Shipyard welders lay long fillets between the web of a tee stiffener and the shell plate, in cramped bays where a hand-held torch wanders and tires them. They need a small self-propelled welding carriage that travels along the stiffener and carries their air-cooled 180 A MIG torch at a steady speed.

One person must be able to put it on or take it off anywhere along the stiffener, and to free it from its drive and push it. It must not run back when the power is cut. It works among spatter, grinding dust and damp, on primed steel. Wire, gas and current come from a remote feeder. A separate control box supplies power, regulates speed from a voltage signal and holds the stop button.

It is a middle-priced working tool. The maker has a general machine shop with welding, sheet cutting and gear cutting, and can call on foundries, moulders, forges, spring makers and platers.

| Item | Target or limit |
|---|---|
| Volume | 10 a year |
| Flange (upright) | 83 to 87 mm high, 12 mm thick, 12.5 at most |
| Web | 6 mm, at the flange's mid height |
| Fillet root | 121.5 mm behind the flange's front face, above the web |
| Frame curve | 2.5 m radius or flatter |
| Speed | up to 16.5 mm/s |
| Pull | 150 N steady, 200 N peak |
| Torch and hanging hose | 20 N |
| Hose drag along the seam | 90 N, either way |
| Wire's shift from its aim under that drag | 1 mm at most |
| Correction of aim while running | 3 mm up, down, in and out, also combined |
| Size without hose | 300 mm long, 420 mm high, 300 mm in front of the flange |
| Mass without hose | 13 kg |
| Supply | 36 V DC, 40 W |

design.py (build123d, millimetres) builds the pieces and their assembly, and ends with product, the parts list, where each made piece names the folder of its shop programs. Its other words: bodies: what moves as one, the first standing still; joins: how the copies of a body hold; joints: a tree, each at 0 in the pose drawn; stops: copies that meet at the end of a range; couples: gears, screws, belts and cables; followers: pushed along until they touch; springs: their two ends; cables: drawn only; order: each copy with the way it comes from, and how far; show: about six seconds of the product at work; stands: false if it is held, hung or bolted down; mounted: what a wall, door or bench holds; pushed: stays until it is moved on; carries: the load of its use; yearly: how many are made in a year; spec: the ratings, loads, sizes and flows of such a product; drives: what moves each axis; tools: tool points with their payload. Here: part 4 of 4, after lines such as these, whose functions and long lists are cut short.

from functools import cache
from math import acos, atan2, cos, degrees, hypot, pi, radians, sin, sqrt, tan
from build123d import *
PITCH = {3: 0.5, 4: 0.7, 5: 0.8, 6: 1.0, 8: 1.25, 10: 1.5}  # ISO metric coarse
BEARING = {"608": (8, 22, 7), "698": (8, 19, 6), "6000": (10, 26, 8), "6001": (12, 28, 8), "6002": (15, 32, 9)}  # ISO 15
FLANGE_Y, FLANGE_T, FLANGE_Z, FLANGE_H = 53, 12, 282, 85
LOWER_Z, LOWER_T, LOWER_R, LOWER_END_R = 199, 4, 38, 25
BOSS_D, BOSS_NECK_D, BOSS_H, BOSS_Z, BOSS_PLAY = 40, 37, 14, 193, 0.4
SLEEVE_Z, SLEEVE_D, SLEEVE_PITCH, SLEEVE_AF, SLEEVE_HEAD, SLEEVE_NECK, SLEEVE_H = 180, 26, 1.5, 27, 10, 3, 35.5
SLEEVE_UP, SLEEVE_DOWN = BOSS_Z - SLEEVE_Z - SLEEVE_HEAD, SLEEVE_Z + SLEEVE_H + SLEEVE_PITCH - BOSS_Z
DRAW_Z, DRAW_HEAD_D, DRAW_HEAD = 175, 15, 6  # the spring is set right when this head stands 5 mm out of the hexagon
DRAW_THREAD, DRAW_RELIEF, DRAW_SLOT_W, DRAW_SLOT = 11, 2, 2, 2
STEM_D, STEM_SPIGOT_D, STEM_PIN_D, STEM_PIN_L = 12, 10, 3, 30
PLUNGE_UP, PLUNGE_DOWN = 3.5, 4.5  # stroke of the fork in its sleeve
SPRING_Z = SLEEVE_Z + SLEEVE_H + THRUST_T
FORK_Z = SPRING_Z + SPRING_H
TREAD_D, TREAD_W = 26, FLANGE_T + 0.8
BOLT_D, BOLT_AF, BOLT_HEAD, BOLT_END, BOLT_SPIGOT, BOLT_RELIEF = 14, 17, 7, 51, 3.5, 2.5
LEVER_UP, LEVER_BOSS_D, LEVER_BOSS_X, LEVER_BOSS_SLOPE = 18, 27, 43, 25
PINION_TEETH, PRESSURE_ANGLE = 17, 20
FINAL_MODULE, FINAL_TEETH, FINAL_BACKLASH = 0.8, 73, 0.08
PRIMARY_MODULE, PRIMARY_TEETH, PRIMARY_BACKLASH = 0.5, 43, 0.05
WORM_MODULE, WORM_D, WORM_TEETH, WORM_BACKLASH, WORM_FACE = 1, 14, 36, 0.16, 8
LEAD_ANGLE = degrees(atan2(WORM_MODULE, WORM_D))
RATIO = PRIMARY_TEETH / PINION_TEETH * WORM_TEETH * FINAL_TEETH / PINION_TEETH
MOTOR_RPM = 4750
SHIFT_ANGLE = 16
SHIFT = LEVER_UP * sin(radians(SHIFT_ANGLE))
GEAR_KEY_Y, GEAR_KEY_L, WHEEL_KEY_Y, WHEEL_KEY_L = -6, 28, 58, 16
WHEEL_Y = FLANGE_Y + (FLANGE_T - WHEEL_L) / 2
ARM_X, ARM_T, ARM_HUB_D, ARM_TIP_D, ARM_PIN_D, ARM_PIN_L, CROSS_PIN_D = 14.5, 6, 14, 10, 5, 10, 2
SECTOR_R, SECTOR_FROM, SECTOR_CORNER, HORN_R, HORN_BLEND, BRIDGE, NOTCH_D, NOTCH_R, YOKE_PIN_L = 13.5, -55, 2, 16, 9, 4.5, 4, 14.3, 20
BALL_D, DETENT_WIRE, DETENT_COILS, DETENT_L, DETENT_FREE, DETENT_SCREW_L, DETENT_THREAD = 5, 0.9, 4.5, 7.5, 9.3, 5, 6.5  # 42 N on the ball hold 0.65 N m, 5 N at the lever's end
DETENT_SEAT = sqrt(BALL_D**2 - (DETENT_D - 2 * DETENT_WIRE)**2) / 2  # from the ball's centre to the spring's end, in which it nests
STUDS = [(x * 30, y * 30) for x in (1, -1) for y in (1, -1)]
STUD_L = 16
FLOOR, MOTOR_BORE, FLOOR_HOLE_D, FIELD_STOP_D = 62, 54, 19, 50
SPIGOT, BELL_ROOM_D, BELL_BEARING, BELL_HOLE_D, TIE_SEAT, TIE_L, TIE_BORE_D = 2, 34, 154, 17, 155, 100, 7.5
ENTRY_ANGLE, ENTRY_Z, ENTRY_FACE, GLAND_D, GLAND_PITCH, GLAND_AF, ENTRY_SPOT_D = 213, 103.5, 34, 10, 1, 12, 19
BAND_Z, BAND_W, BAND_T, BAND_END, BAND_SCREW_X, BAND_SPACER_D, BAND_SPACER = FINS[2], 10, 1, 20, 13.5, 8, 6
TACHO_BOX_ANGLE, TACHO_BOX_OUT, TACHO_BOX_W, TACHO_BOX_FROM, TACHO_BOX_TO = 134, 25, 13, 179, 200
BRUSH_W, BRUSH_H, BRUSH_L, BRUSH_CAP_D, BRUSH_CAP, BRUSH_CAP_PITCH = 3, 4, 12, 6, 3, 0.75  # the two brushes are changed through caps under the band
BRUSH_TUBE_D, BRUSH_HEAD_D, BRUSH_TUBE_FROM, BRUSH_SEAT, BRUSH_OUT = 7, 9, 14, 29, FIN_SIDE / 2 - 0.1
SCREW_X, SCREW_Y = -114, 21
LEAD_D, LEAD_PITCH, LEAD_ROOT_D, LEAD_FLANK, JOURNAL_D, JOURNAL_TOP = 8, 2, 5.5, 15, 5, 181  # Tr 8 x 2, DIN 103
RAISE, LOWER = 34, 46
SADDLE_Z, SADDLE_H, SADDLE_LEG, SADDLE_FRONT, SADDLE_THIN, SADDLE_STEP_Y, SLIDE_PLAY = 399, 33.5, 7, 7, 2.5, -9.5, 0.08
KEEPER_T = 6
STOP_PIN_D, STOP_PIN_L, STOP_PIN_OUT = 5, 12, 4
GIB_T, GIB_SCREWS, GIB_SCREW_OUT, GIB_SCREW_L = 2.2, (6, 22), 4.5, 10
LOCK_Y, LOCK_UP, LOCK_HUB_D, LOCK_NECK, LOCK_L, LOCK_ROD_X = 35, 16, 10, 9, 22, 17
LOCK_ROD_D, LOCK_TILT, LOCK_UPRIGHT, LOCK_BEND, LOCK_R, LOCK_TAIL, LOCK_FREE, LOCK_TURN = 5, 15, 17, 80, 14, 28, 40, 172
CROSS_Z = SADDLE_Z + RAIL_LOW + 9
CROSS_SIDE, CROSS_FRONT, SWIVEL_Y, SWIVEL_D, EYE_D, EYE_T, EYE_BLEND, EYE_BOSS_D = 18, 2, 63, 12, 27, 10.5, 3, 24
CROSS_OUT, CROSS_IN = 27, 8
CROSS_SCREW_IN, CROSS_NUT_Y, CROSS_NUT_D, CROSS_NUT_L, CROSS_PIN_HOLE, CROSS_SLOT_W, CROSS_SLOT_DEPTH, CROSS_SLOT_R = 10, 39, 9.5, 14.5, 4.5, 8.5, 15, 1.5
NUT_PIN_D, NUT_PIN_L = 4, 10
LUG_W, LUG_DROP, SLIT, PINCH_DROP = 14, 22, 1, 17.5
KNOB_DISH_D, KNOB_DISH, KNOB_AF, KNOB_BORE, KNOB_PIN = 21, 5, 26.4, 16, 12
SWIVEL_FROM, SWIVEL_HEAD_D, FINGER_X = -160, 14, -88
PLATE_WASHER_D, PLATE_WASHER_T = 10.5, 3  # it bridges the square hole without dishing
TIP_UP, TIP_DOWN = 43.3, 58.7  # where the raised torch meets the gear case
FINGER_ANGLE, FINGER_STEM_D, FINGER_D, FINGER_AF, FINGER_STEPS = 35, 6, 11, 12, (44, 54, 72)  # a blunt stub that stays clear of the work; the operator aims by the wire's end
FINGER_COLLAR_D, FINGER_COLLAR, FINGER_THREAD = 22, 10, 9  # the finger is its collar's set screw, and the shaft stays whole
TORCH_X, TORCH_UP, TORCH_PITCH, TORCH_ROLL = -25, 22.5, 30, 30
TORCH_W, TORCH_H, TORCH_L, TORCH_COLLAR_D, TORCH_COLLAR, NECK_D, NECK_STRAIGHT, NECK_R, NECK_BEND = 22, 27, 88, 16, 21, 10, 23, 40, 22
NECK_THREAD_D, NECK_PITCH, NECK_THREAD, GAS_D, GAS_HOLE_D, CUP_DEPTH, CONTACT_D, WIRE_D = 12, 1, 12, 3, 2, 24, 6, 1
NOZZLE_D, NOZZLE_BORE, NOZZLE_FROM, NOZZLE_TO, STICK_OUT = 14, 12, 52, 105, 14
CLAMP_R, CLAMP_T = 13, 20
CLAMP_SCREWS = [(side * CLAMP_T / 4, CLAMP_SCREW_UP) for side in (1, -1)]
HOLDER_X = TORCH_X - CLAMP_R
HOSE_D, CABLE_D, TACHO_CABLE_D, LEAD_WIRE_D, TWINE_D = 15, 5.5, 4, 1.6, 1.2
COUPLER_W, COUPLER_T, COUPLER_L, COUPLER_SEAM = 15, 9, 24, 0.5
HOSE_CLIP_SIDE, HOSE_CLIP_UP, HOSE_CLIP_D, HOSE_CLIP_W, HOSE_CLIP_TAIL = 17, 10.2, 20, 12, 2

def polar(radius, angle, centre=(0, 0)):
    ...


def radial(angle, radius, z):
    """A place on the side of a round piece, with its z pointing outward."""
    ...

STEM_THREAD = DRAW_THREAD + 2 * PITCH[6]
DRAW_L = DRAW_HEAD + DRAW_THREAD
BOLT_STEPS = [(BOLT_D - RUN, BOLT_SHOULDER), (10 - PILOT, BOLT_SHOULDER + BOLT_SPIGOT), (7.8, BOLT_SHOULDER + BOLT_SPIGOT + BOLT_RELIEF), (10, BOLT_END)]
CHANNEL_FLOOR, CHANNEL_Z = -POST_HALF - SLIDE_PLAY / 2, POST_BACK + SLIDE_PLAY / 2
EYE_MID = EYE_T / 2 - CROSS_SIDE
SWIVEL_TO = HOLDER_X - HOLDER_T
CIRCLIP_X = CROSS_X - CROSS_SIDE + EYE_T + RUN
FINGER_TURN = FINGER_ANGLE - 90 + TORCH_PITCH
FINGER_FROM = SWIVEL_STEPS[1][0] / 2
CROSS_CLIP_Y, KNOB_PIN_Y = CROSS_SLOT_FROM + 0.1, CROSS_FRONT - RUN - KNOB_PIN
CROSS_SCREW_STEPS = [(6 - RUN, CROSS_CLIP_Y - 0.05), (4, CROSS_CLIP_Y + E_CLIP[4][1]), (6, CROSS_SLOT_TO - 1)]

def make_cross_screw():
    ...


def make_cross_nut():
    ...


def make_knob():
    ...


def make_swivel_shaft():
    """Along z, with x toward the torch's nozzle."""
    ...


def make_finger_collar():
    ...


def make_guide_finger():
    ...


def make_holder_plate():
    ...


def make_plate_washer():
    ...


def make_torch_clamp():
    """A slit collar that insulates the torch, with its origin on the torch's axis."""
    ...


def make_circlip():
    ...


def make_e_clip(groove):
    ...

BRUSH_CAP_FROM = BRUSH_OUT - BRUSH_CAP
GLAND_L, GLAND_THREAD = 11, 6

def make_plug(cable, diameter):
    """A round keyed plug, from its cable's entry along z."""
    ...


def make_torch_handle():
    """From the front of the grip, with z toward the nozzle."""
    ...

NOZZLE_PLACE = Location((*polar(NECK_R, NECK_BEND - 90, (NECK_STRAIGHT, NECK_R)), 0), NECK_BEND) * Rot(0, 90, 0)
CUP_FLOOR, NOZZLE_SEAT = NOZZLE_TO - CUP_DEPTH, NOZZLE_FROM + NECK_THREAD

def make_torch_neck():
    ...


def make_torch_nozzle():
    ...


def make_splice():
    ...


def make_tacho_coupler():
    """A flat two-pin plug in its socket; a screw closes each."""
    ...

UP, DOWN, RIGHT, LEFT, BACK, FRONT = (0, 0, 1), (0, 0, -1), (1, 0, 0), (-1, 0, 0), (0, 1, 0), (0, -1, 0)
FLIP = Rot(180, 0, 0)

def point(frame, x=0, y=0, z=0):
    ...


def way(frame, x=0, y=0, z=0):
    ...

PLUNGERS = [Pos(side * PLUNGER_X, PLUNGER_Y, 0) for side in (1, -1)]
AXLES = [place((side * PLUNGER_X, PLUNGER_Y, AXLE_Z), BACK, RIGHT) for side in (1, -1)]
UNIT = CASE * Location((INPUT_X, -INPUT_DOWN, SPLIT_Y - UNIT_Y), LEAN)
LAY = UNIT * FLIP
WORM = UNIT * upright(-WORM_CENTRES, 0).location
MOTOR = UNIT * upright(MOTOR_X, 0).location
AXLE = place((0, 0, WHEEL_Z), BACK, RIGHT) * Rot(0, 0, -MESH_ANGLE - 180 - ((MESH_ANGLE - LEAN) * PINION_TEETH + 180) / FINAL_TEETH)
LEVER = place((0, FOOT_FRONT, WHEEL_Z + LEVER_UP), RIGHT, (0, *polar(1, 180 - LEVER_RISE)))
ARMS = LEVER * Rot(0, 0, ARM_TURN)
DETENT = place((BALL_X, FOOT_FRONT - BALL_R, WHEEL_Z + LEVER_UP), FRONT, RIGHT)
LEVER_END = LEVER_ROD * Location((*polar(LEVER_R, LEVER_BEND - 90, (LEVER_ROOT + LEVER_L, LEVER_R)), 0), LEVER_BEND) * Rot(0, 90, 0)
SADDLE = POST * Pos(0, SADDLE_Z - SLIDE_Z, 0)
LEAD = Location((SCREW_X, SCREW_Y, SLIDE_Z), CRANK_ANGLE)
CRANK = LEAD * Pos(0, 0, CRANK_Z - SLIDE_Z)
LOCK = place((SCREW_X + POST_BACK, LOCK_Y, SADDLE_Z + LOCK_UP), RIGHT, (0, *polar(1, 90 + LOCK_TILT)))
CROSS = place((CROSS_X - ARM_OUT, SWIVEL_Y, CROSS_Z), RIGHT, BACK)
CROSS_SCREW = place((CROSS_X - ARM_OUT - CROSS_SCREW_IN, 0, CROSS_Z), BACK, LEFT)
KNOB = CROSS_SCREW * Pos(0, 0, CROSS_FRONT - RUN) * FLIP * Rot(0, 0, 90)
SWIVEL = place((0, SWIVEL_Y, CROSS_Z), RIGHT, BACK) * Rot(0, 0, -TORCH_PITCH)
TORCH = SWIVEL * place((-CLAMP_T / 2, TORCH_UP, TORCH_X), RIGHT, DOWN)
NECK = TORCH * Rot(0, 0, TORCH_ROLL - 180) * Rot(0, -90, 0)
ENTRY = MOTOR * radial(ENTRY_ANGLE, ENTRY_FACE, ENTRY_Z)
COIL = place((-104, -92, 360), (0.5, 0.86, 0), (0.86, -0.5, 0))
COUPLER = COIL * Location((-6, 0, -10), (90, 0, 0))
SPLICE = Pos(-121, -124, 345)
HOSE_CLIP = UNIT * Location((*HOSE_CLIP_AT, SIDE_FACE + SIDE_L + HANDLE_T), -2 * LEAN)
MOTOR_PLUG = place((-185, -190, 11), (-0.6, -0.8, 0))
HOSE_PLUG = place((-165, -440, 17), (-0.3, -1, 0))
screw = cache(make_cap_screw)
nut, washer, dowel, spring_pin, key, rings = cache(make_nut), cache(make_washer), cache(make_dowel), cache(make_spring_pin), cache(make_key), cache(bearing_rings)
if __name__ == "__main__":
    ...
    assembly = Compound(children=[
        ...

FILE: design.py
        CROSS * Pos(CROSS_NUT_Y - SWIVEL_Y, 0, 0) * FLIP * make_cross_nut(),  # Cross nut-1
        SADDLE * Pos(CROSS_NUT_Y - SCREW_Y, CROSS_Z - SADDLE_Z, CHANNEL_FLOOR - 0.5) * FLIP * dowel(NUT_PIN_D, NUT_PIN_L),  # Nut pin-1
        CROSS_SCREW * make_cross_screw(),  # Cross screw-1
        CROSS_SCREW * Pos(0, 0, CROSS_CLIP_Y) * make_e_clip(4),  # Cross clip-1
        KNOB * make_knob(),  # Knob-1
        KNOB * Location((-7, 0, KNOB_PIN), (0, 90, 0)) * spring_pin(CROSS_PIN_D, 14),  # Knob pin-1
        SWIVEL * make_swivel_shaft(),  # Swivel shaft-1
        SWIVEL * Location((0, 0, CIRCLIP_X), TORCH_PITCH + (TIP_DOWN - TIP_UP) / 2) * make_circlip(),  # Swivel clip-1
        SWIVEL * radial(FINGER_TURN, 0, FINGER_X) * make_guide_finger(),  # Guide finger-1
        SWIVEL * Location((0, 0, FINGER_X - FINGER_COLLAR / 2), FINGER_TURN) * make_finger_collar(),  # Finger collar-1
        SWIVEL * Pos(0, 0, SWIVEL_TO) * make_holder_plate(),  # Holder plate-1
        TORCH * make_torch_clamp(),  # Torch clamp-1
        SWIVEL * Pos(0, 0, HOLDER_X) * make_plate_washer(),  # Plate washer-1
        SWIVEL * Pos(0, 0, HOLDER_X + PLATE_WASHER_T) * screw(5, 12),  # Plate screw-1
        *[SWIVEL * Pos(x, y, TORCH_X + CLAMP_R) * screw(4, 30) for x, y in CLAMP_SCREWS],  # Clamp screw
        TORCH * make_torch_handle(),  # Torch handle-1
        NECK * make_torch_neck(),  # Torch neck-1
        NECK * NOZZLE_PLACE * make_torch_nozzle(),  # Torch nozzle-1
        COUPLER * make_tacho_coupler(),  # Tacho coupler-1
        SPLICE * make_splice(),  # Cable splice-1
        MOTOR_PLUG * make_plug(CABLE_D, 22),  # Motor plug-1
        HOSE_PLUG * make_plug(HOSE_D, 34),  # Hose plug-1
    ])


# ================================================================ product
def made(name, material, finish):
    return {name: {"folder": name.lower().replace(" ", "_"), "material": material, "finish": finish}}


def bought(name, what, **more):
    return {name: {"bought": what, **more}}


def thread(male, size, start, end, pitch=None):
    return {"male": male, "d": size, "pitch": pitch or PITCH[size], "from": list(start), "to": list(end)}


def copies(name, *numbers):
    return [f"{name}-{n}" for n in numbers]


def bearing(name, number=1):
    return [f"Inner ring {name}-{number}", f"Outer ring {name}-{number}"]


def put(names, side=None, travel=40, **more):
    step = {"put": [names] if isinstance(names, str) else names, **more}
    return {**step, "from": list(side), "travel": travel} if side else step


def group(name, side, travel, *steps, **more):
    """What is built aside, and then put in as one."""
    return [{"group": name, "steps": sequence(*steps)}, put("@" + name, side, travel, **more)]


def sequence(*steps):
    return [step for entry in steps for step in (entry if isinstance(entry, list) else [entry])]


def cable(diameter, finish, *spots):
    """A cable through (body, point) spots; at each it points from the spot before to the spot after."""
    ways = [(Vector(spots[min(k + 1, len(spots) - 1)][1]) - Vector(spots[max(k - 1, 0)][1])).normalized() for k in range(len(spots))]
    return {"d": diameter, "finish": finish, "through": [[body, list(at), [round(v, 3) for v in toward]] for (body, at), toward in zip(spots, ways)]}


def on(body, *points):
    return [(body, at) for at in points]


S235, C45, FREE, ALLOY, ALUMINIUM = "mild steel S235", "steel C45", "free-cutting steel 11SMnPb30", "alloy steel 42CrMo4", "aluminium 6061-T6"
PAINT, FRAME_PAINT, ZINC, STEEL, BLACK = "#c4c6c4 paint", "#77797a paint", "zinc steel", "steel", "blackened steel"
NECK_NAME, TACHO_NAME = "MIG swan neck 180 A, 22 degrees, with gas nozzle and contact tip", "DC tachogenerator 7 V per 1000 rpm, hollow shaft"
MOTOR_NAME = "frameless brushed DC motor 36 V 25 W 4750 rpm"

PIECES = {
    **bought("Stiffener", "ship's tee stiffener 85 x 12 on a strip of shell plate: the work, which is also the track", material=S235, finish="#8a8c8c paint"),
    **made("Lower plate", S235, FRAME_PAINT), **made("Column", S235, FRAME_PAINT), **made("Gusset", S235, FRAME_PAINT), **made("Middle gusset", S235, FRAME_PAINT), **made("Plunger boss", S235, FRAME_PAINT),
    **made("Upper plate", S235, FRAME_PAINT), **made("Shelf", S235, FRAME_PAINT), **made("Packing plate", S235, ZINC), **made("Foot collar", FREE, ZINC),
    **made("Plunger sleeve", FREE, ZINC), **made("Plunger stem", ALLOY, STEEL), **made("Draw screw", C45, STEEL), **made("Plunger spring", "spring steel", STEEL), **made("Fork", C45, ZINC), **made("Roller", C45, STEEL), **made("Axle bolt", C45, STEEL),
    **made("Gear case", "cast iron", PAINT), **made("Case cover", "cast iron", PAINT), **made("Case gasket", "card", "dark grey plastic"),
    **made("Wheel axle", ALLOY, STEEL), **made("Stop ring", FREE, STEEL), **made("Clutch gear", ALLOY, STEEL), **made("Drive wheel", ALLOY, STEEL),
    **made("Lever shaft", ALLOY, STEEL), **made("Shift yoke", ALLOY, STEEL), **made("Lever hub", FREE, ZINC), **made("Lever rod", ALLOY, ZINC), **made("Lever sleeve", FREE, ZINC), **made("Detent spring", "spring steel", STEEL),
    **made("Worm housing", "aluminium A356", PAINT), **made("Side cover", ALUMINIUM, PAINT), **made("Adapter", ALUMINIUM, PAINT), **made("Side gasket", "card", "dark grey plastic"), **made("Worm cap", ALUMINIUM, PAINT),
    **made("Worm", "case-hardening steel 16MnCr5", STEEL), **made("Worm wheel", "phosphor bronze", "bronze"), **made("Spacer ring", FREE, STEEL), **made("End washer", C45, STEEL), **made("Layshaft", ALLOY, STEEL), **made("Primary gear", C45, STEEL),
    **made("Handle plate", S235, ZINC), **made("Handle rod", S235, ZINC),
    **made("Finned housing", ALUMINIUM, PAINT), **made("Motor can", S235, PAINT), **made("End bell", ALUMINIUM, PAINT), **made("Rotor shaft", ALLOY, STEEL), **made("Motor band", "steel DC01", BLACK), **made("Band spacer", FREE, ZINC),
    **made("Slide plate", S235, ZINC), **made("Slide frame", C45, ZINC), **made("Height screw", ALLOY, STEEL), **made("Saddle", C45, ZINC), **made("Keeper", C45, ZINC), **made("Gib", "phosphor bronze", "bronze"),
    **made("Crank", S235, ZINC), **made("Crank grip", FREE, STEEL), **made("Lock screw", ALLOY, ZINC), **made("Lock lever", ALLOY, ZINC), **made("Clamp spring", "spring steel", STEEL), **made("Bolt spacer", FREE, ZINC),
    **made("Cross arm", C45, PAINT), **made("Cross screw", FREE, STEEL), **made("Cross nut", "phosphor bronze", "bronze"), **made("Knob", ALUMINIUM, "aluminium"),
    **made("Swivel shaft", ALLOY, ZINC), **made("Finger collar", FREE, ZINC), **made("Guide finger", ALLOY, ZINC), **made("Holder plate", S235, ZINC), **made("Torch clamp", "phenolic laminate", "#9a9894 plastic"), **made("Plate washer", C45, ZINC),
    **bought("Roller bush", "sintered bronze bush 14 x 18 x 15", material="sintered bronze", finish="bronze"),
    **bought("Thrust washer", "thrust washer ISO 6525 12 x 24 x 1.5, steel with a PTFE lining", material="steel DC01", finish=ZINC),
    **bought("Height nut", "bronze nut blank Tr8x2", material="phosphor bronze", finish="bronze"),
    **bought("Axle seal", "lip seal DIN 3760 15 x 24 x 5", material="rubber NBR", finish="black rubber", grams=5),
    **bought("Layshaft seal", "lip seal DIN 3760 16 x 22 x 4", material="rubber NBR", finish="black rubber", grams=3),
    **bought("Motor field", MOTOR_NAME, material="ferrite", finish="dark grey plastic", grams=185),
    **bought("Armature", MOTOR_NAME, material="copper", finish="copper", grams=330),
    **bought("Brush holder", "cartridge brush holder 3 x 4 with a groove for the lead's spring terminal", material="bakelite", finish="brown plastic", grams=2, threads=[thread(False, BRUSH_CAP_D, (0, 0, BRUSH_OUT), (0, 0, BRUSH_CAP_FROM - 0.5), BRUSH_CAP_PITCH)]),
    **bought("Carbon brush", "carbon brush 3 x 4 x 12, 36 V, with spring, pigtail and contact disc", material="graphite", finish="dark grey plastic", grams=1),
    **bought("Brush cap", "brush cap M6x0.75", material="bakelite", finish="brown plastic", grams=0.2, threads=[thread(True, BRUSH_CAP_D, (0, 0, 0), (0, 0, -BRUSH_CAP), BRUSH_CAP_PITCH)]),
    **bought("Wave washer", "wave washer 17 x 21.6 x 0.25 for a 608 bearing, 30 N at 1.2 mm", material="spring steel", finish=BLACK, flexible=True),
    **bought("Tacho stator", TACHO_NAME, material=ALUMINIUM, finish=PAINT, grams=110), **bought("Tacho rotor", TACHO_NAME, material="copper", finish="copper", grams=14),
    **bought("Cable gland", "cable gland M10x1, low form", material="brass C360", finish=PAINT, threads=[thread(True, GLAND_D, (0, 0, 0), (0, 0, -GLAND_THREAD), GLAND_PITCH)]),
    **bought("Cable splice", "heat-shrink branch splice", material="rubber", finish="black rubber", grams=2),
    **bought("Tacho coupler", "flat 2-pin keyed cable coupler 50 V 1 A", material="PA6", finish="dark grey plastic", grams=6),
    **bought("Motor plug", "round 4-pin keyed cable plug 50 V 5 A", material="PA6", finish="black plastic", grams=35),
    **bought("Hose plug", "MIG central connector", material="PA6", finish="black plastic", grams=150),
    **bought("Hose clip", "P-clip for a 15 mm hose, 12 wide, for M5, steel with a rubber lining", material="steel DC01", finish=ZINC, grams=15),
    **bought("Torch handle", "MIG torch body 180 A, its brass core standing out of the grip as a 16 mm ferrule", material="PA6-GF30", finish="#85878a plastic", grams=170, threads=[thread(False, NECK_THREAD_D, (0, 0, TORCH_COLLAR), (0, 0, TORCH_COLLAR - NECK_THREAD - 2), NECK_PITCH)]),
    **bought("Torch neck", NECK_NAME, material="copper", finish="chrome", grams=70, threads=[thread(True, NECK_THREAD_D, (TORCH_COLLAR, 0, 0), (TORCH_COLLAR - NECK_THREAD, 0, 0), NECK_PITCH), thread(True, NECK_D, point(NOZZLE_PLACE, z=NOZZLE_FROM), point(NOZZLE_PLACE, z=NOZZLE_SEAT), NECK_PITCH)]),
    **bought("Torch nozzle", NECK_NAME, material="copper", finish="chrome", grams=40, threads=[thread(False, NECK_D, (0, 0, NOZZLE_FROM), (0, 0, NOZZLE_SEAT), NECK_PITCH)]),
    **{name: {"bought": f"spring pin ISO 8752 {size}", "material": "spring steel", "finish": BLACK} for name, size in {"Stem pin": f"3x{STEM_PIN_L}", "Yoke pin": f"3x{YOKE_PIN_L}", "Hub pin": "3x16", "Crank pin": "2x10", "Knob pin": "2x14"}.items()},
    **bought("Swivel clip", "circlip DIN 471 12x1", material="spring steel", finish=BLACK, flexible=True),
    # All bearings are sealed on both sides, and both gear rooms are packed with grease.
    **{f"{which} ring {name}": {"bought": f"BEARING {name}"} for name in BEARING for which in ("Inner", "Outer")},
    **bought("Feather key", f"parallel key DIN 6885 A 4x4x{GEAR_KEY_L}", material=C45, finish=STEEL), **bought("Key 4x16", "parallel key DIN 6885 A 4x4x16", material=C45, finish=STEEL), **bought("Key 2x6", "parallel key DIN 6885 A 2x2x6", material=C45, finish=STEEL),
    **{name: {"bought": what, **({"finish": ZINC} if what.startswith(("ISO4762", "ISO10642")) else {})} for name, what in {
        "Foot screw": "ISO4762 M8x35", "Screw M4x12": "ISO4762 M4x12", "Adapter screw": "ISO4762 M4x25", "Side screw": "ISO4762 M3x45", "Cap screw": "ISO4762 M3x8", "Screw M3x10": "ISO4762 M3x10",
        "Tie screw": f"ISO4762 M4x{TIE_L}", "Tacho screw": "ISO4762 M4x10", "Band screw": "ISO4762 M4x16", "Rear band screw": "ISO4762 M4x10", "Pinch screw": f"ISO4762 M4x{LUG_W}", "Clamp screw": "ISO4762 M4x30", "Plate screw": "ISO4762 M5x12",
        "Handle bolt": "ISO4017 M5x12", "Sprung bolt": "ISO4017 M5x25", "Fixed bolt": "ISO4017 M6x25", "Frame screw": "ISO10642 M5x12", "Gib screw": f"ISO7045 M3x{GIB_SCREW_L}", "Detent screw": f"ISO4026 M6x{DETENT_SCREW_L}", "Motor stud": f"ROD M4x{STUD_L}",
        "Nut M4": "ISO4032 M4", "Nut M5": "ISO4032 M5", "Nut M6": "ISO4032 M6", "Nut M10": "ISO4032 M10", **{f"Lock nut M{size}": f"ISO7040 M{size}" for size in (5, 6, 8, 10)},
        "Washer M5": "ISO7089 M5", "Washer M6": "ISO7089 M6", "Washer M8": "ISO7089 M8", "Washer M10": "ISO7089 M10",
        "Foot dowel": "ISO2338 6x20", "Cover dowel": "ISO2338 3x10", "Shift pin": f"ISO2338 5x{ARM_PIN_L}",
        "Stop pin": f"ISO2338 {STOP_PIN_D}x{STOP_PIN_L}", "Nut pin": "ISO2338 4x10", "Lever clip": "DIN6799 6", "Cross clip": "DIN6799 4", "Detent ball": f"BALL {BALL_D}"}.items()},
}
PIECES["Plunger boss"]["threads"] = [thread(False, SLEEVE_D, (0, 0, 0), (0, 0, BOSS_H), SLEEVE_PITCH)]
PIECES["Plunger sleeve"]["threads"] = [thread(True, SLEEVE_D, (0, 0, SLEEVE_HEAD + SLEEVE_NECK), (0, 0, SLEEVE_H), SLEEVE_PITCH)]
PIECES["Plunger stem"]["threads"] = [thread(False, 6, (0, 0, 0), (0, 0, STEM_THREAD))]
PIECES["Draw screw"]["threads"] = [thread(True, 6, (0, 0, DRAW_HEAD + DRAW_RELIEF), (0, 0, DRAW_L))]
PIECES["Axle bolt"]["threads"] = [thread(True, 10, (0, 0, BOLT_STEPS[2][1]), (0, 0, BOLT_END))]
PIECES["Guide finger"]["threads"] = [thread(True, FINGER_STEM_D, (0, 0, FINGER_FROM), (0, 0, FINGER_FROM + FINGER_THREAD))]
PIECES["Finger collar"]["threads"] = [thread(False, FINGER_STEM_D, (FINGER_COLLAR_D / 2, 0, FINGER_COLLAR / 2), (SWIVEL_D / 2, 0, FINGER_COLLAR / 2))]
PIECES["Keeper"]["threads"] = [thread(False, 6, (LOCK_Y - SCREW_Y, LOCK_UP, 0), (LOCK_Y - SCREW_Y, LOCK_UP, KEEPER_T))]
PIECES["Lock screw"]["threads"] = [thread(True, 6, (0, 0, 0), (0, 0, LOCK_NECK - 2))]
PIECES["Cross screw"]["threads"] = [thread(True, 6, (0, 0, CROSS_SCREW_STEPS[1][1]), (0, 0, CROSS_SCREW_STEPS[2][1]))]
PIECES["Cross nut"]["threads"] = [thread(False, 6, (-CROSS_NUT_D / 2, 0, CROSS_SCREW_IN), (CROSS_NUT_D / 2, 0, CROSS_SCREW_IN))]

MOTOR_UP, MOTOR_DOWN, UNIT_RIGHT, UNIT_LEFT, KEY_SIDE = way(MOTOR, z=1), way(MOTOR, z=-1), way(UNIT, x=1), way(UNIT, x=-1), way(AXLE, x=1)

def plunger_steps(n):
    return [put(f"Plunger sleeve-{n}", DOWN), put(f"Thrust washer-{n}", UP, 10), *group(
        f"fork {n}", BACK, 70, put(f"Fork-{n}"),
        group(f"roller {n}", UP, 45, put(f"Roller-{n}"), put(f"Roller bush-{2 * n - 1}", FRONT, 20), put(f"Roller bush-{2 * n}", BACK, 20)),
        put(f"Axle bolt-{n}", BACK, 55), put(f"Washer M10-{n}", FRONT, 15), put(f"Nut M10-{n}", FRONT, 15), put(f"Plunger spring-{n}", DOWN, 25)),
        put(f"Plunger stem-{n}", DOWN, 75), put(f"Stem pin-{n}", BACK, 35), put(f"Draw screw-{n}", DOWN, 25)]


# The frame is welded in a jig that takes the lower plate by its two bosses, and upper plate and shelf by their edges; threads and dowel holes are cut afterwards.
FRAME_STEPS = [put("Lower plate-1"), put(copies("Plunger boss", 1, 2), DOWN), put([*copies("Gusset", 1, 2), "Middle gusset-1"], UP), put("Column-1", UP, 70), put("Upper plate-1", UP), put("Shelf-1", LEFT)]
# Each bearing is pressed onto its shaft by its inner ring; the shaft then slides into its housing.
CASE_STEPS = group(
    "gear case", UP, 40, put("Gear case-1"), put("Axle seal-1", FRONT, 80),
    group("axle", FRONT, 120, put("Wheel axle-1"), put(bearing("6002"), BACK, 65), put("Feather key-1", KEY_SIDE, 10), put("Clutch gear-1", FRONT, 55), put("Stop ring-1", FRONT, 20), put(bearing("6000"), FRONT, 15)),
    group("yoke", None, 0, put("Shift yoke-1"), put("Shift pin-1", RIGHT, 15), put("Shift pin-2", LEFT, 15), path=[[0, 0, 11], [0, -45, 0]]),
    group("lever", RIGHT, 85, put("Lever hub-1"), put("Lever shaft-1", LEFT, 15), put("Hub pin-1", way(LEVER, x=-1), 20), put("Lever rod-1", way(LEVER, x=1), 20), put("Lever sleeve-1", way(LEVER_END, z=1), 20)),
    put("Lever clip-1", way(LEVER, x=1), 25), put("Yoke pin-1", way(ARMS, y=-1), 25),
    put(copies("Cover dowel", 1, 2), FRONT, 12), put("Case gasket-1", FRONT, 20), put("Case cover-1", FRONT, 20), put(copies("Screw M4x12", *range(1, 7)), FRONT, 25),
    put("Detent ball-1", FRONT, 20), put("Detent spring-1", FRONT, 15), put("Detent screw-1", FRONT, 10),
    put("Key 4x16-1", KEY_SIDE, 10), put("Drive wheel-1", BACK, 45), put("Washer M10-3", BACK, 18), put("Lock nut M10-1", BACK, 18))
MOUNT_STEPS = [put(copies("Foot collar", 1, 2, 3, 4), UP, 10), put(copies("Washer M8", 1, 2, 3, 4), UP, 10), put(copies("Foot screw", 1, 2, 3, 4), UP, 40)]
WORM_DRIVE_STEPS = sequence(
    put("Worm housing-1"), put(copies("Motor stud", 1, 2, 3, 4), MOTOR_UP, 15),
    group("worm", MOTOR_DOWN, 85, put("Worm-1"), put(bearing("698"), MOTOR_UP, 30), put(bearing("698", 2), MOTOR_DOWN, 15), put("Key 2x6-1", way(WORM, x=1), 5)),
    put("Worm cap-1", MOTOR_DOWN, 10), put(copies("Cap screw", 1, 2, 3, 4), MOTOR_DOWN, 12), put("Primary gear-1", MOTOR_UP, 30), put("Washer M6-1", MOTOR_UP, 20), put("Lock nut M6-1", MOTOR_UP, 20),
    group("layshaft", FRONT, 110, put("Layshaft-1"), put(bearing("6001"), FRONT, 60), put("Spacer ring-1", FRONT, 50), put("Key 4x16-2", UNIT_RIGHT, 10), put("Worm wheel-1", FRONT, 50), put("Spacer ring-2", FRONT, 25),
          put(bearing("6001", 2), FRONT, 25), put("End washer-1", FRONT, 15), put("Lock nut M8-1", FRONT, 15), lead=round(pi * WORM_MODULE * WORM_TEETH / tan(radians(LEAD_ANGLE))), at=point(LAY)),
    put("Side gasket-2", FRONT, 25), put("Side cover-1", FRONT, 25))
# The leads are clipped to the brush holders while the housing is open.
MOTOR_STEPS = sequence(
    group("motor", MOTOR_UP, 35, put("Finned housing-1"), put("Brush holder-1", FRONT, 25), put("Brush holder-2", BACK, 25), put("Cable gland-1", way(ENTRY, z=1), 15),
          group("rotor", MOTOR_UP, 85, put("Rotor shaft-1"), put("Armature-1", MOTOR_UP, 115), put(bearing("608"), MOTOR_UP, 45), put(bearing("6000", 2), MOTOR_DOWN, 35)),
          group("stator", MOTOR_UP, 90, put("Motor can-1"), put("Motor field-1", MOTOR_UP, 45)),
          put("Wave washer-1", MOTOR_UP, 40), put("End bell-1", MOTOR_UP, 50), put(copies("Tie screw", 1, 2), MOTOR_UP, 115),
          put("Tacho rotor-1", MOTOR_UP, 30), put("Lock nut M5-1", MOTOR_UP, 12), put("Tacho stator-1", MOTOR_UP, 35), put(copies("Tacho screw", 1, 2), MOTOR_UP, 15)),
    *[put(f"Nut M4-{n}", path=[way(MOTOR, z=5), way(MOTOR, x=x / 2)]) for n, (x, y) in enumerate(STUDS, 1)])
# The adapter stays on the cover. Motor and worm gear are built and greased on the bench, and plug into it as one; four screws behind the handle free them again.
DRIVE_STEPS = sequence(
    group("adapter", FRONT, 15, put("Adapter-1"), put("Layshaft seal-1", FRONT, 20)), put(copies("Adapter screw", 1, 2, 3, 4), FRONT, 40), put("Side gasket-1", FRONT, 10),
    group("drive unit", FRONT, 80, WORM_DRIVE_STEPS, MOTOR_STEPS), put(copies("Side screw", 1, 2, 3, 4), FRONT, 50),
    group("handle", FRONT, 20, put("Handle plate-1"), put("Handle rod-1", FRONT, 10), put("Nut M5-1", BACK, 10), put("Hose clip-1", FRONT, 20), put("Handle bolt-5", FRONT, 20)), put(copies("Washer M5", 1, 2, 3, 4), FRONT, 10), put(copies("Handle bolt", 1, 2, 3, 4), FRONT, 15))
TORCH_STEPS = sequence(
    put("Finger collar-1", RIGHT, 60), put("Guide finger-1", way(SWIVEL, *polar(1, FINGER_TURN)), 20), put("Holder plate-1", RIGHT, 10), put("Plate washer-1", RIGHT, 5), put("Plate screw-1", RIGHT, 15),
    group("torch", UP, 70, put("Torch handle-1"), put("Torch clamp-1", way(TORCH, z=1), 25), put(["Torch neck-1", "Torch nozzle-1"], way(TORCH, z=1), 15)),
    put(copies("Clamp screw", 1, 2), RIGHT, 40))
SLIDE_STEPS = sequence(
    group("slides", UP, 90, put("Slide frame-1"), put("Stop pin-1", RIGHT, 15),
          group("height screw", DOWN, 190, put("Height screw-1"), put("Height nut-1", UP, 80, lead=LEAD_PITCH, at=point(LEAD))),
          put("Slide plate-1", DOWN, 10), put(copies("Frame screw", 1, 2), DOWN, 15),
          group("crank", UP, 15, put("Crank-1"), put("Crank grip-1", UP, 10)), put("Crank pin-1", way(LEAD, y=1), 15),
          group("saddle", LEFT, 25, put("Saddle-1"),
                group("cross arm", FRONT, 90, put("Cross arm-1"), put("Cross nut-1", RIGHT, 20), put("Cross screw-1", FRONT, 55), put("Cross clip-1", RIGHT, 20), put("Knob-1", FRONT, 20), put("Knob pin-1", way(KNOB, x=1), 20)),
                put("Gib-1", BACK, 40), put(copies("Gib screw", 1, 2), UP, 12), put("Nut pin-1", RIGHT, 25)),
          put("Keeper-1", RIGHT, 10), put(copies("Screw M3x10", 1, 2, 3, 4), RIGHT, 15), put("Lock screw-1", RIGHT, 10), put("Lock lever-1", way(LOCK, x=1), 15),
          put("Swivel shaft-1", LEFT, 115), put("Swivel clip-1", RIGHT, 100), put("Pinch screw-1", FRONT, 20), TORCH_STEPS),
    put("Washer M5-6", UP, 10), put("Clamp spring-1", UP, 10), put("Washer M5-5", UP, 10), put("Sprung bolt-1", UP, 30), put("Lock nut M5-2", DOWN, 10), put("Fixed bolt-1", UP, 30), put("Bolt spacer-1", DOWN, 20), put("Nut M6-1", DOWN, 15))
# Brushes and band go on the finished carriage, as they do in service.
BRUSH_STEPS = sequence(
    *[put(f"{name}-{n}", side, 25) for n, side in ((1, FRONT), (2, BACK)) for name in ("Carbon brush", "Brush cap")],
    put("Motor band-1", UNIT_LEFT, 60), put(copies("Band spacer", 1, 2), FRONT, 10), put(copies("Band screw", 1, 2), FRONT, 25), put("Rear band screw-1", BACK, 15))
CARRIAGE_STEPS = sequence(
    group("frame", None, 0, *FRAME_STEPS), plunger_steps(1), plunger_steps(2), put(copies("Foot dowel", 1, 2), UP, 15), put("Packing plate-1", UP, 15),
    CASE_STEPS, MOUNT_STEPS, DRIVE_STEPS, SLIDE_STEPS, BRUSH_STEPS)
TRAILING = ["Tacho coupler-1", "Cable splice-1", "Motor plug-1", "Hose plug-1"]


def named_in(steps):
    return [name for step in steps for name in (named_in(step["steps"]) if "group" in step else step["put"]) if not name.startswith("@")]


MOVING = {
    "wheel": ["Wheel axle-1", "Inner ring 6002-1", "Inner ring 6000-1", "Stop ring-1", "Feather key-1", "Key 4x16-1", "Drive wheel-1", "Washer M10-3", "Lock nut M10-1"],
    "clutch gear": ["Clutch gear-1"],
    "layshaft": ["Layshaft-1", *copies("Inner ring 6001", 1, 2), *copies("Spacer ring", 1, 2), "Key 4x16-2", "Worm wheel-1", "End washer-1", "Lock nut M8-1"],
    "worm": ["Worm-1", *copies("Inner ring 698", 1, 2), "Key 2x6-1", "Primary gear-1", "Washer M6-1", "Lock nut M6-1"],
    "rotor": ["Rotor shaft-1", "Armature-1", "Inner ring 6000-2", "Inner ring 608-1", "Tacho rotor-1", "Lock nut M5-1"],
    "lever": ["Lever shaft-1", "Lever clip-1", "Shift yoke-1", *copies("Shift pin", 1, 2), "Yoke pin-1", "Lever hub-1", "Hub pin-1", "Lever rod-1", "Lever sleeve-1"],
    "ball": ["Detent ball-1"],
    **{f"{side} sleeve": [f"Plunger sleeve-{n}", f"Thrust washer-{n}", f"Plunger spring-{n}"] for n, side in ((1, "right"), (2, "left"))},
    **{f"{side} fork": [f"{name}-{n}" for name in ("Fork", "Plunger stem", "Stem pin", "Draw screw", "Axle bolt", "Washer M10", "Nut M10")] for n, side in ((1, "right"), (2, "left"))},
    **{f"{side} roller": [f"Roller-{n}", *copies("Roller bush", 2 * n - 1, 2 * n)] for n, side in ((1, "right"), (2, "left"))},
    "crank": ["Height screw-1", "Crank-1", "Crank pin-1", "Crank grip-1"],
    "saddle": ["Saddle-1", "Height nut-1", "Keeper-1", *copies("Screw M3x10", 1, 2, 3, 4), "Gib-1", *copies("Gib screw", 1, 2), "Cross nut-1", "Nut pin-1"],
    "lock": ["Lock screw-1", "Lock lever-1"],
    "cross arm": ["Cross arm-1", "Pinch screw-1"],
    "knob": ["Cross screw-1", "Cross clip-1", "Knob-1", "Knob pin-1"],
    "torch": ["Swivel shaft-1", "Swivel clip-1", *named_in(TORCH_STEPS)],
}


def joint(name, kind, parent, child, at, axis, span=None, **more):
    return {"name": name, "type": kind, "on": parent, "moves": child, "at": list(at), "axis": list(axis), **({"range": list(span)} if span else {}), **more}


def joined(how, *pairs):
    return [[a, b, how] for a, b in pairs]


TRAVEL, RUN_OFF, HOSE_DRAG = 200, 500, 90
SPEED = MOTOR_RPM / RATIO * pi * TREAD_D / 60
OFF_WORK = {"travel": RUN_OFF}
SLEEVE_TURNS = (-360 * SLEEVE_DOWN / SLEEVE_PITCH, 360 * SLEEVE_UP / SLEEVE_PITCH)
COIL_TURNS, COIL_W, COIL_H = 5, 21, 30

product = {
    "name": "Stiffener-riding welding carriage",
    "yearly": 10,
    "pieces": PIECES,
    "bodies": {"work": ["Stiffener-1"], "carriage": [name for name in named_in(CARRIAGE_STEPS) + TRAILING if not any(name in body for body in MOVING.values())], **MOVING},
    "joins": [
        # MAG fillet welds
        *joined("weld", ("Column-1", "Lower plate-1"), ("Column-1", "Upper plate-1"), ("Shelf-1", "Upper plate-1"), ("Handle rod-1", "Handle plate-1"), ("Nut M5-1", "Handle plate-1"),
                *[(name, other) for name in (*copies("Gusset", 1, 2), "Middle gusset-1") for other in ("Column-1", "Lower plate-1")], *[(f"Plunger boss-{n}", "Lower plate-1") for n in (1, 2)]),
        *joined("press", *[(f"Roller bush-{n}", f"Roller-{(n + 1) // 2}") for n in (1, 2, 3, 4)], *[(f"Foot dowel-{n}", "Upper plate-1") for n in (1, 2)], *[(f"Cover dowel-{n}", "Gear case-1") for n in (1, 2)],
                ("Inner ring 6002-1", "Wheel axle-1"), ("Inner ring 6000-1", "Wheel axle-1"), ("Axle seal-1", "Gear case-1"), ("Layshaft seal-1", "Adapter-1"),
                *[pair for n in (1, 2) for pair in ((f"Inner ring 6001-{n}", "Layshaft-1"), (f"Inner ring 698-{n}", "Worm-1"), (f"Shift pin-{n}", "Shift yoke-1"), (f"Stem pin-{n}", f"Plunger stem-{n}"))],
                ("Inner ring 6000-2", "Rotor shaft-1"), ("Inner ring 608-1", "Rotor shaft-1"), ("Armature-1", "Rotor shaft-1"), ("Yoke pin-1", "Lever shaft-1"),
                ("Feather key-1", "Wheel axle-1"), ("Hub pin-1", "Lever shaft-1"), ("Stop pin-1", "Slide frame-1"), ("Crank pin-1", "Height screw-1"), ("Knob pin-1", "Cross screw-1"), ("Nut pin-1", "Saddle-1")),
        # Anaerobic retaining compound. The draw screws, axle nuts, detent screw, motor studs and nuts are set with threadlocker; the gib screws have a locking patch.
        *joined("glue", ("Motor field-1", "Motor can-1"), ("Lever rod-1", "Lever hub-1"), ("Lever sleeve-1", "Lever rod-1"), ("Lock lever-1", "Lock screw-1"), ("Crank grip-1", "Crank-1"), *[(f"Brush holder-{n}", "Finned housing-1") for n in (1, 2)]),
        *joined("clamp", ("Torch clamp-1", "Torch handle-1")),
    ],
    "joints": [
        # The travel is as long as the stiffener. There is no end switch: before a free end, the operator stops it while the leading roller is still on the flange.
        joint("travel", "slide", "work", "carriage", (0, FLANGE_Y, FLANGE_Z + FLANGE_H), RIGHT, (-RUN_OFF, RUN_OFF), comes_out=True),
        joint("wheel", "hinge", "carriage", "wheel", point(AXLE, z=WHEEL_Y), BACK),
        joint("layshaft", "hinge", "carriage", "layshaft", point(LAY), BACK),
        joint("worm", "hinge", "carriage", "worm", point(WORM), MOTOR_UP),
        joint("rotor", "hinge", "carriage", "rotor", point(MOTOR, z=FLOOR), MOTOR_UP),
        joint("lever", "hinge", "carriage", "lever", point(LEVER, z=LEVER_BOSS_X), RIGHT, (0, 2 * SHIFT_ANGLE), holds_by=["Detent ball-1", "Shift yoke-1"]),
        joint("clutch", "slide", "wheel", "clutch gear", point(AXLE), BACK, (0, 2 * SHIFT)),
        joint("detent", "slide", "carriage", "ball", point(DETENT), FRONT, (0, 1)),
        *[joint(f"{side} sleeve", "screw", "carriage", f"{side} sleeve", point(at, z=LOWER_Z), UP, SLEEVE_TURNS, pitch=SLEEVE_PITCH, comes_out=True, after=OFF_WORK) for side, at in zip(("right", "left"), PLUNGERS)],
        *[joint(f"{side} plunger", "slide", f"{side} sleeve", f"{side} fork", point(at, z=SPRING_Z), UP, (-PLUNGE_DOWN, PLUNGE_UP), after=OFF_WORK) for side, at in zip(("right", "left"), PLUNGERS)],
        *[joint(f"{side} roller", "hinge", f"{side} fork", f"{side} roller", point(at), BACK) for side, at in zip(("right", "left"), AXLES)],
        # As drawn, the torch's grip lies down on the gear case after 7 mm, before its clamp can reach the wheel. The rest of the way down is for a torch that is drawn out and swung up.
        joint("torch height", "slide", "carriage", "saddle", (SCREW_X, SCREW_Y, CROSS_Z), UP, (-LOWER, RAISE), after={**OFF_WORK, "lock": LOCK_FREE, "cross setting": CROSS_OUT, "torch angle": -30}, holds_by=["Lock screw-1", "Slide frame-1"]),
        joint("crank", "hinge", "carriage", "crank", point(CRANK), UP),
        # On the work, the lock's lever meets the flange after about 135 degrees; 40 free the saddle.
        joint("lock", "screw", "saddle", "lock", point(LOCK), RIGHT, (0, LOCK_TURN), pitch=PITCH[6], after=OFF_WORK),
        joint("cross setting", "slide", "saddle", "cross arm", point(CROSS_SCREW, z=CROSS_NUT_Y), BACK, (-CROSS_IN, CROSS_OUT), after={**OFF_WORK, "torch angle": -10}),
        joint("knob", "hinge", "cross arm", "knob", point(KNOB), BACK),
        # The pinch screw is slackened for this move and tightened after it
        joint("torch angle", "hinge", "cross arm", "torch", point(CROSS, z=EYE_MID), RIGHT, (-TIP_DOWN, TIP_UP), after={**OFF_WORK, "lock": LOCK_FREE, "torch height": RAISE}, holds_by=["Cross arm-1", "Swivel shaft-1"]),
    ],
    "stops": [
        {"joint": "torch height", "at": RAISE, "between": ["Height nut-1", "Slide frame-1"]}, {"joint": "torch height", "at": -LOWER, "between": ["Keeper-1", "Stop pin-1"]},
        {"joint": "cross setting", "at": CROSS_OUT, "between": ["Cross nut-1", "Cross clip-1"]}, {"joint": "cross setting", "at": -CROSS_IN, "between": ["Cross nut-1", "Cross arm-1"]},
        {"joint": "torch angle", "at": TIP_UP, "between": ["Torch handle-1", "Case cover-1"]}, {"joint": "torch angle", "at": -TIP_DOWN, "between": ["Torch nozzle-1", "Gear case-1"]},
        {"joint": "lock", "at": LOCK_TURN, "between": ["Lock lever-1", "Guide finger-1"]},
        *[stop for n, side in ((1, "right"), (2, "left")) for stop in (
            {"joint": f"{side} sleeve", "at": SLEEVE_TURNS[1], "between": [f"Plunger sleeve-{n}", f"Plunger boss-{n}"]},
            {"joint": f"{side} plunger", "at": PLUNGE_UP, "between": [f"Draw screw-{n}", f"Plunger sleeve-{n}"]},
            {"joint": f"{side} plunger", "at": -PLUNGE_DOWN, "between": [f"Fork-{n}", f"Thrust washer-{n}"]})],
        {"joint": "lever", "at": 2 * SHIFT_ANGLE, "between": ["Shift yoke-1", "Case cover-1"]},
        {"joint": "clutch", "at": 0, "between": ["Clutch gear-1", "Stop ring-1"]}, {"joint": "clutch", "at": 2 * SHIFT, "between": ["Clutch gear-1", "Wheel axle-1"]},
    ],
    "couples": [
        {"follows": "wheel", "drive": "travel", "ratio": 360 / (pi * TREAD_D), "between": ["Drive wheel-1", "Stiffener-1"], "friction": True},
        # This pair is in mesh only while the lever is up; with the lever pressed down the wheel turns freely
        {"follows": "layshaft", "drive": "wheel", "ratio": -FINAL_TEETH / PINION_TEETH, "between": ["Layshaft-1", "Clutch gear-1"]},
        {"follows": "worm", "drive": "layshaft", "ratio": -WORM_TEETH, "between": ["Worm-1", "Worm wheel-1"]},
        {"follows": "rotor", "drive": "worm", "ratio": -PRIMARY_TEETH / PINION_TEETH, "between": ["Rotor shaft-1", "Primary gear-1"]},
        *[{"follows": f"{side} roller", "drive": "travel", "ratio": -360 / (pi * TREAD_D), "between": [f"Roller-{n}", "Stiffener-1"], "friction": True} for n, side in ((1, "right"), (2, "left"))],
        {"follows": "crank", "drive": "torch height", "ratio": -360 / LEAD_PITCH, "between": ["Height screw-1", "Height nut-1"]},
        {"follows": "knob", "drive": "cross setting", "ratio": 360 / PITCH[6], "between": ["Cross screw-1", "Cross nut-1"]},
    ],
    "followers": [{"joint": "clutch", "between": ["Clutch gear-1", "Shift pin-1"], "pushed": True}, {"joint": "detent", "between": ["Detent ball-1", "Shift yoke-1"], "toward": -1}],
    "springs": [
        *[{"copy": f"Plunger spring-{n}", "from": [f"{side} sleeve", point(at, z=SPRING_Z)], "to": [f"{side} fork", point(at, z=FORK_Z)]} for n, side, at in zip((1, 2), ("right", "left"), PLUNGERS)],
        {"copy": "Detent spring-1", "from": ["carriage", point(DETENT, z=DETENT_SEAT + DETENT_L)], "to": ["ball", point(DETENT, z=DETENT_SEAT)]},
    ],
    "drives": [{"joint": "travel", "by": ["Motor field-1", "Armature-1"], "rated": 150, "peak": 200, "speed": round(SPEED, 1)}],
    "tools": [{"on": "Torch nozzle-1", "at": point(NECK * NOZZLE_PLACE, z=NOZZLE_TO + STICK_OUT), "payload_kg": 2}],
    # Supply: the remote control box, which is left out, gives 0 to 36 V DC and 1.1 A, limited to 2 A, through its 2 A slow fuse, regulator and reversing switch.
    # Its latching stop button drops the motor relay and the welding contactor. The carriage has no board, brake or fan.
    # Motor: box, Motor plug, two 0.5 mm2 cores of the four-core cable, Cable gland, one lead with a spring terminal to each Brush holder.
    # Tachogenerator (33 V, 5 mA, to the regulator's input): its two-core lead, Tacho coupler, Cable splice, the other two cores, Motor plug.
    # Torch, air-cooled: 180 A, 1 mm wire and gas come from the remote feeder through Hose plug and the hose; the current returns through the hull.
    "cables": [
        cable(HOSE_D, "#77787a rubber", *on("torch", *[point(TORCH, z=z - TORCH_L) for z in (10, 2, -8)], (-19, -70, 488)),
              *on("carriage", (-19, -122, 459), (-20, -137, 420), *[point(HOSE_CLIP, -HOSE_CLIP_SIDE, y, HOSE_CLIP_UP) for y in (22, 8, -8, -22)],
                  (-60, -142, 315), (-73, -163, 265), (-86, -197, 213), (-100, -240, 160), (-115, -290, 107), (-132, -345, 59), (-152, -402, 26), point(HOSE_PLUG, z=0), point(HOSE_PLUG, z=30))),
        cable(CABLE_D, "#8b8c8c rubber", *on("carriage", point(ENTRY, z=-GLAND_THREAD), point(ENTRY, z=GLAND_L), (-108, -121, 403), point(SPLICE, z=20), point(SPLICE, z=-20), (-122, -128, 280), (-122, -134, 207), (-128, -143, 160), (-143, -151, 116), (-156, -160, 50), (-168, -170, 18), point(MOTOR_PLUG, z=0), point(MOTOR_PLUG, z=20))),
        cable(TACHO_CABLE_D, "black rubber", *on("carriage", *[point(MOTOR, *polar(r, TACHO_BOX_ANGLE + turn), z) for r, turn, z in ((20, 0, TACHO_BOX_FROM + 1), (26, 2, 172), (35, 8, 160), (39, 20, 135), (44, 40, 108), (54, 45, 88))],
                                             *[point(COIL, COIL_W * sin(k * pi / 4), -COIL_H * cos(k * pi / 4), 11 - 4.4 * k / 8) for k in range(1, 8 * COIL_TURNS - 5)], point(COIL, 6, 25, -10), *[point(COUPLER, z=side * COUPLER_L / 2) for side in (-1, 1)], point(COIL, -16, -23, -13), (-140, -78, 378), (-152, -92, 366), (-142, -113, 352), point(SPLICE, -3, 3, 0))),
        # twine that hangs the coiled lead on the motor cable
        cable(TWINE_D, "#b4b2ac plastic", *on("carriage", (-108, -126, 404), (-112, -121, 403), *[point(COIL, 0, y - COIL_H, z) for y, z in ((-3, -12), (-3, 11), (0, 14), (3, 11), (3, -12))], (-104, -119, 401), (-107, -126, 404))),
        cable(LEAD_WIRE_D, "red plastic", *on("carriage", point(ENTRY, z=-GLAND_THREAD), *[point(MOTOR, *polar(r, turn), z) for r, turn, z in ((23, 222, 103), (20, 245, 101.5), (18, 265, 99), (18, 270, BAND_Z + BRUSH_TUBE_D / 2))])),
        cable(LEAD_WIRE_D, "black plastic", *on("carriage", point(ENTRY, z=-GLAND_THREAD), *[point(MOTOR, *polar(r, turn), z) for r, turn, z in ((23, 204, 103), (19, 170, 101.5), (17.5, 125, 100.5), (18, 97, 99), (18, 90, BAND_Z + BRUSH_TUBE_D / 2))])),
    ],
    "order": [put("Stiffener-1"), *group("carriage", RIGHT, RUN_OFF, *CARRIAGE_STEPS), put(TRAILING, LEFT, 20)],
    "show": [
        {"move": {"lock": LOCK_FREE}, "seconds": 0.3}, {"move": {"torch height": 30}, "seconds": 0.7}, {"move": {"torch angle": -12, "cross setting": 12}, "seconds": 0.6},
        {"move": {"travel": -TRAVEL}, "seconds": 1.2}, {"move": {"torch angle": 0, "cross setting": 0}, "seconds": 0.6}, {"move": {"torch height": 0}, "seconds": 0.7}, {"move": {"lock": 0}, "seconds": 0.3},
        {"move": {"travel": TRAVEL}, "seconds": 3, "steady": True},
    ],
    "carries": [{"on": ["Torch handle-1"], "newtons": 20}],
    "stands": False,
    "mounted": ["Stiffener-1"],
    # The gas valve is in the remote feeder.
    "spec": {"grams": 20000, "volts": 36, "watts": 40,
             "loads": [{"on": "Hose clip-1", "newtons": HOSE_DRAG, "way": list(LEFT), "at": point(HOSE_CLIP, -HOSE_CLIP_SIDE, 0, HOSE_CLIP_UP)}],
             "flows": [{"of": "shielding gas", "bar": 0.05, "in": point(TORCH, z=15 - TORCH_L), "out": point(NECK * NOZZLE_PLACE, x=4.5, z=NOZZLE_TO - 2), "bore": 1.5}]},
}
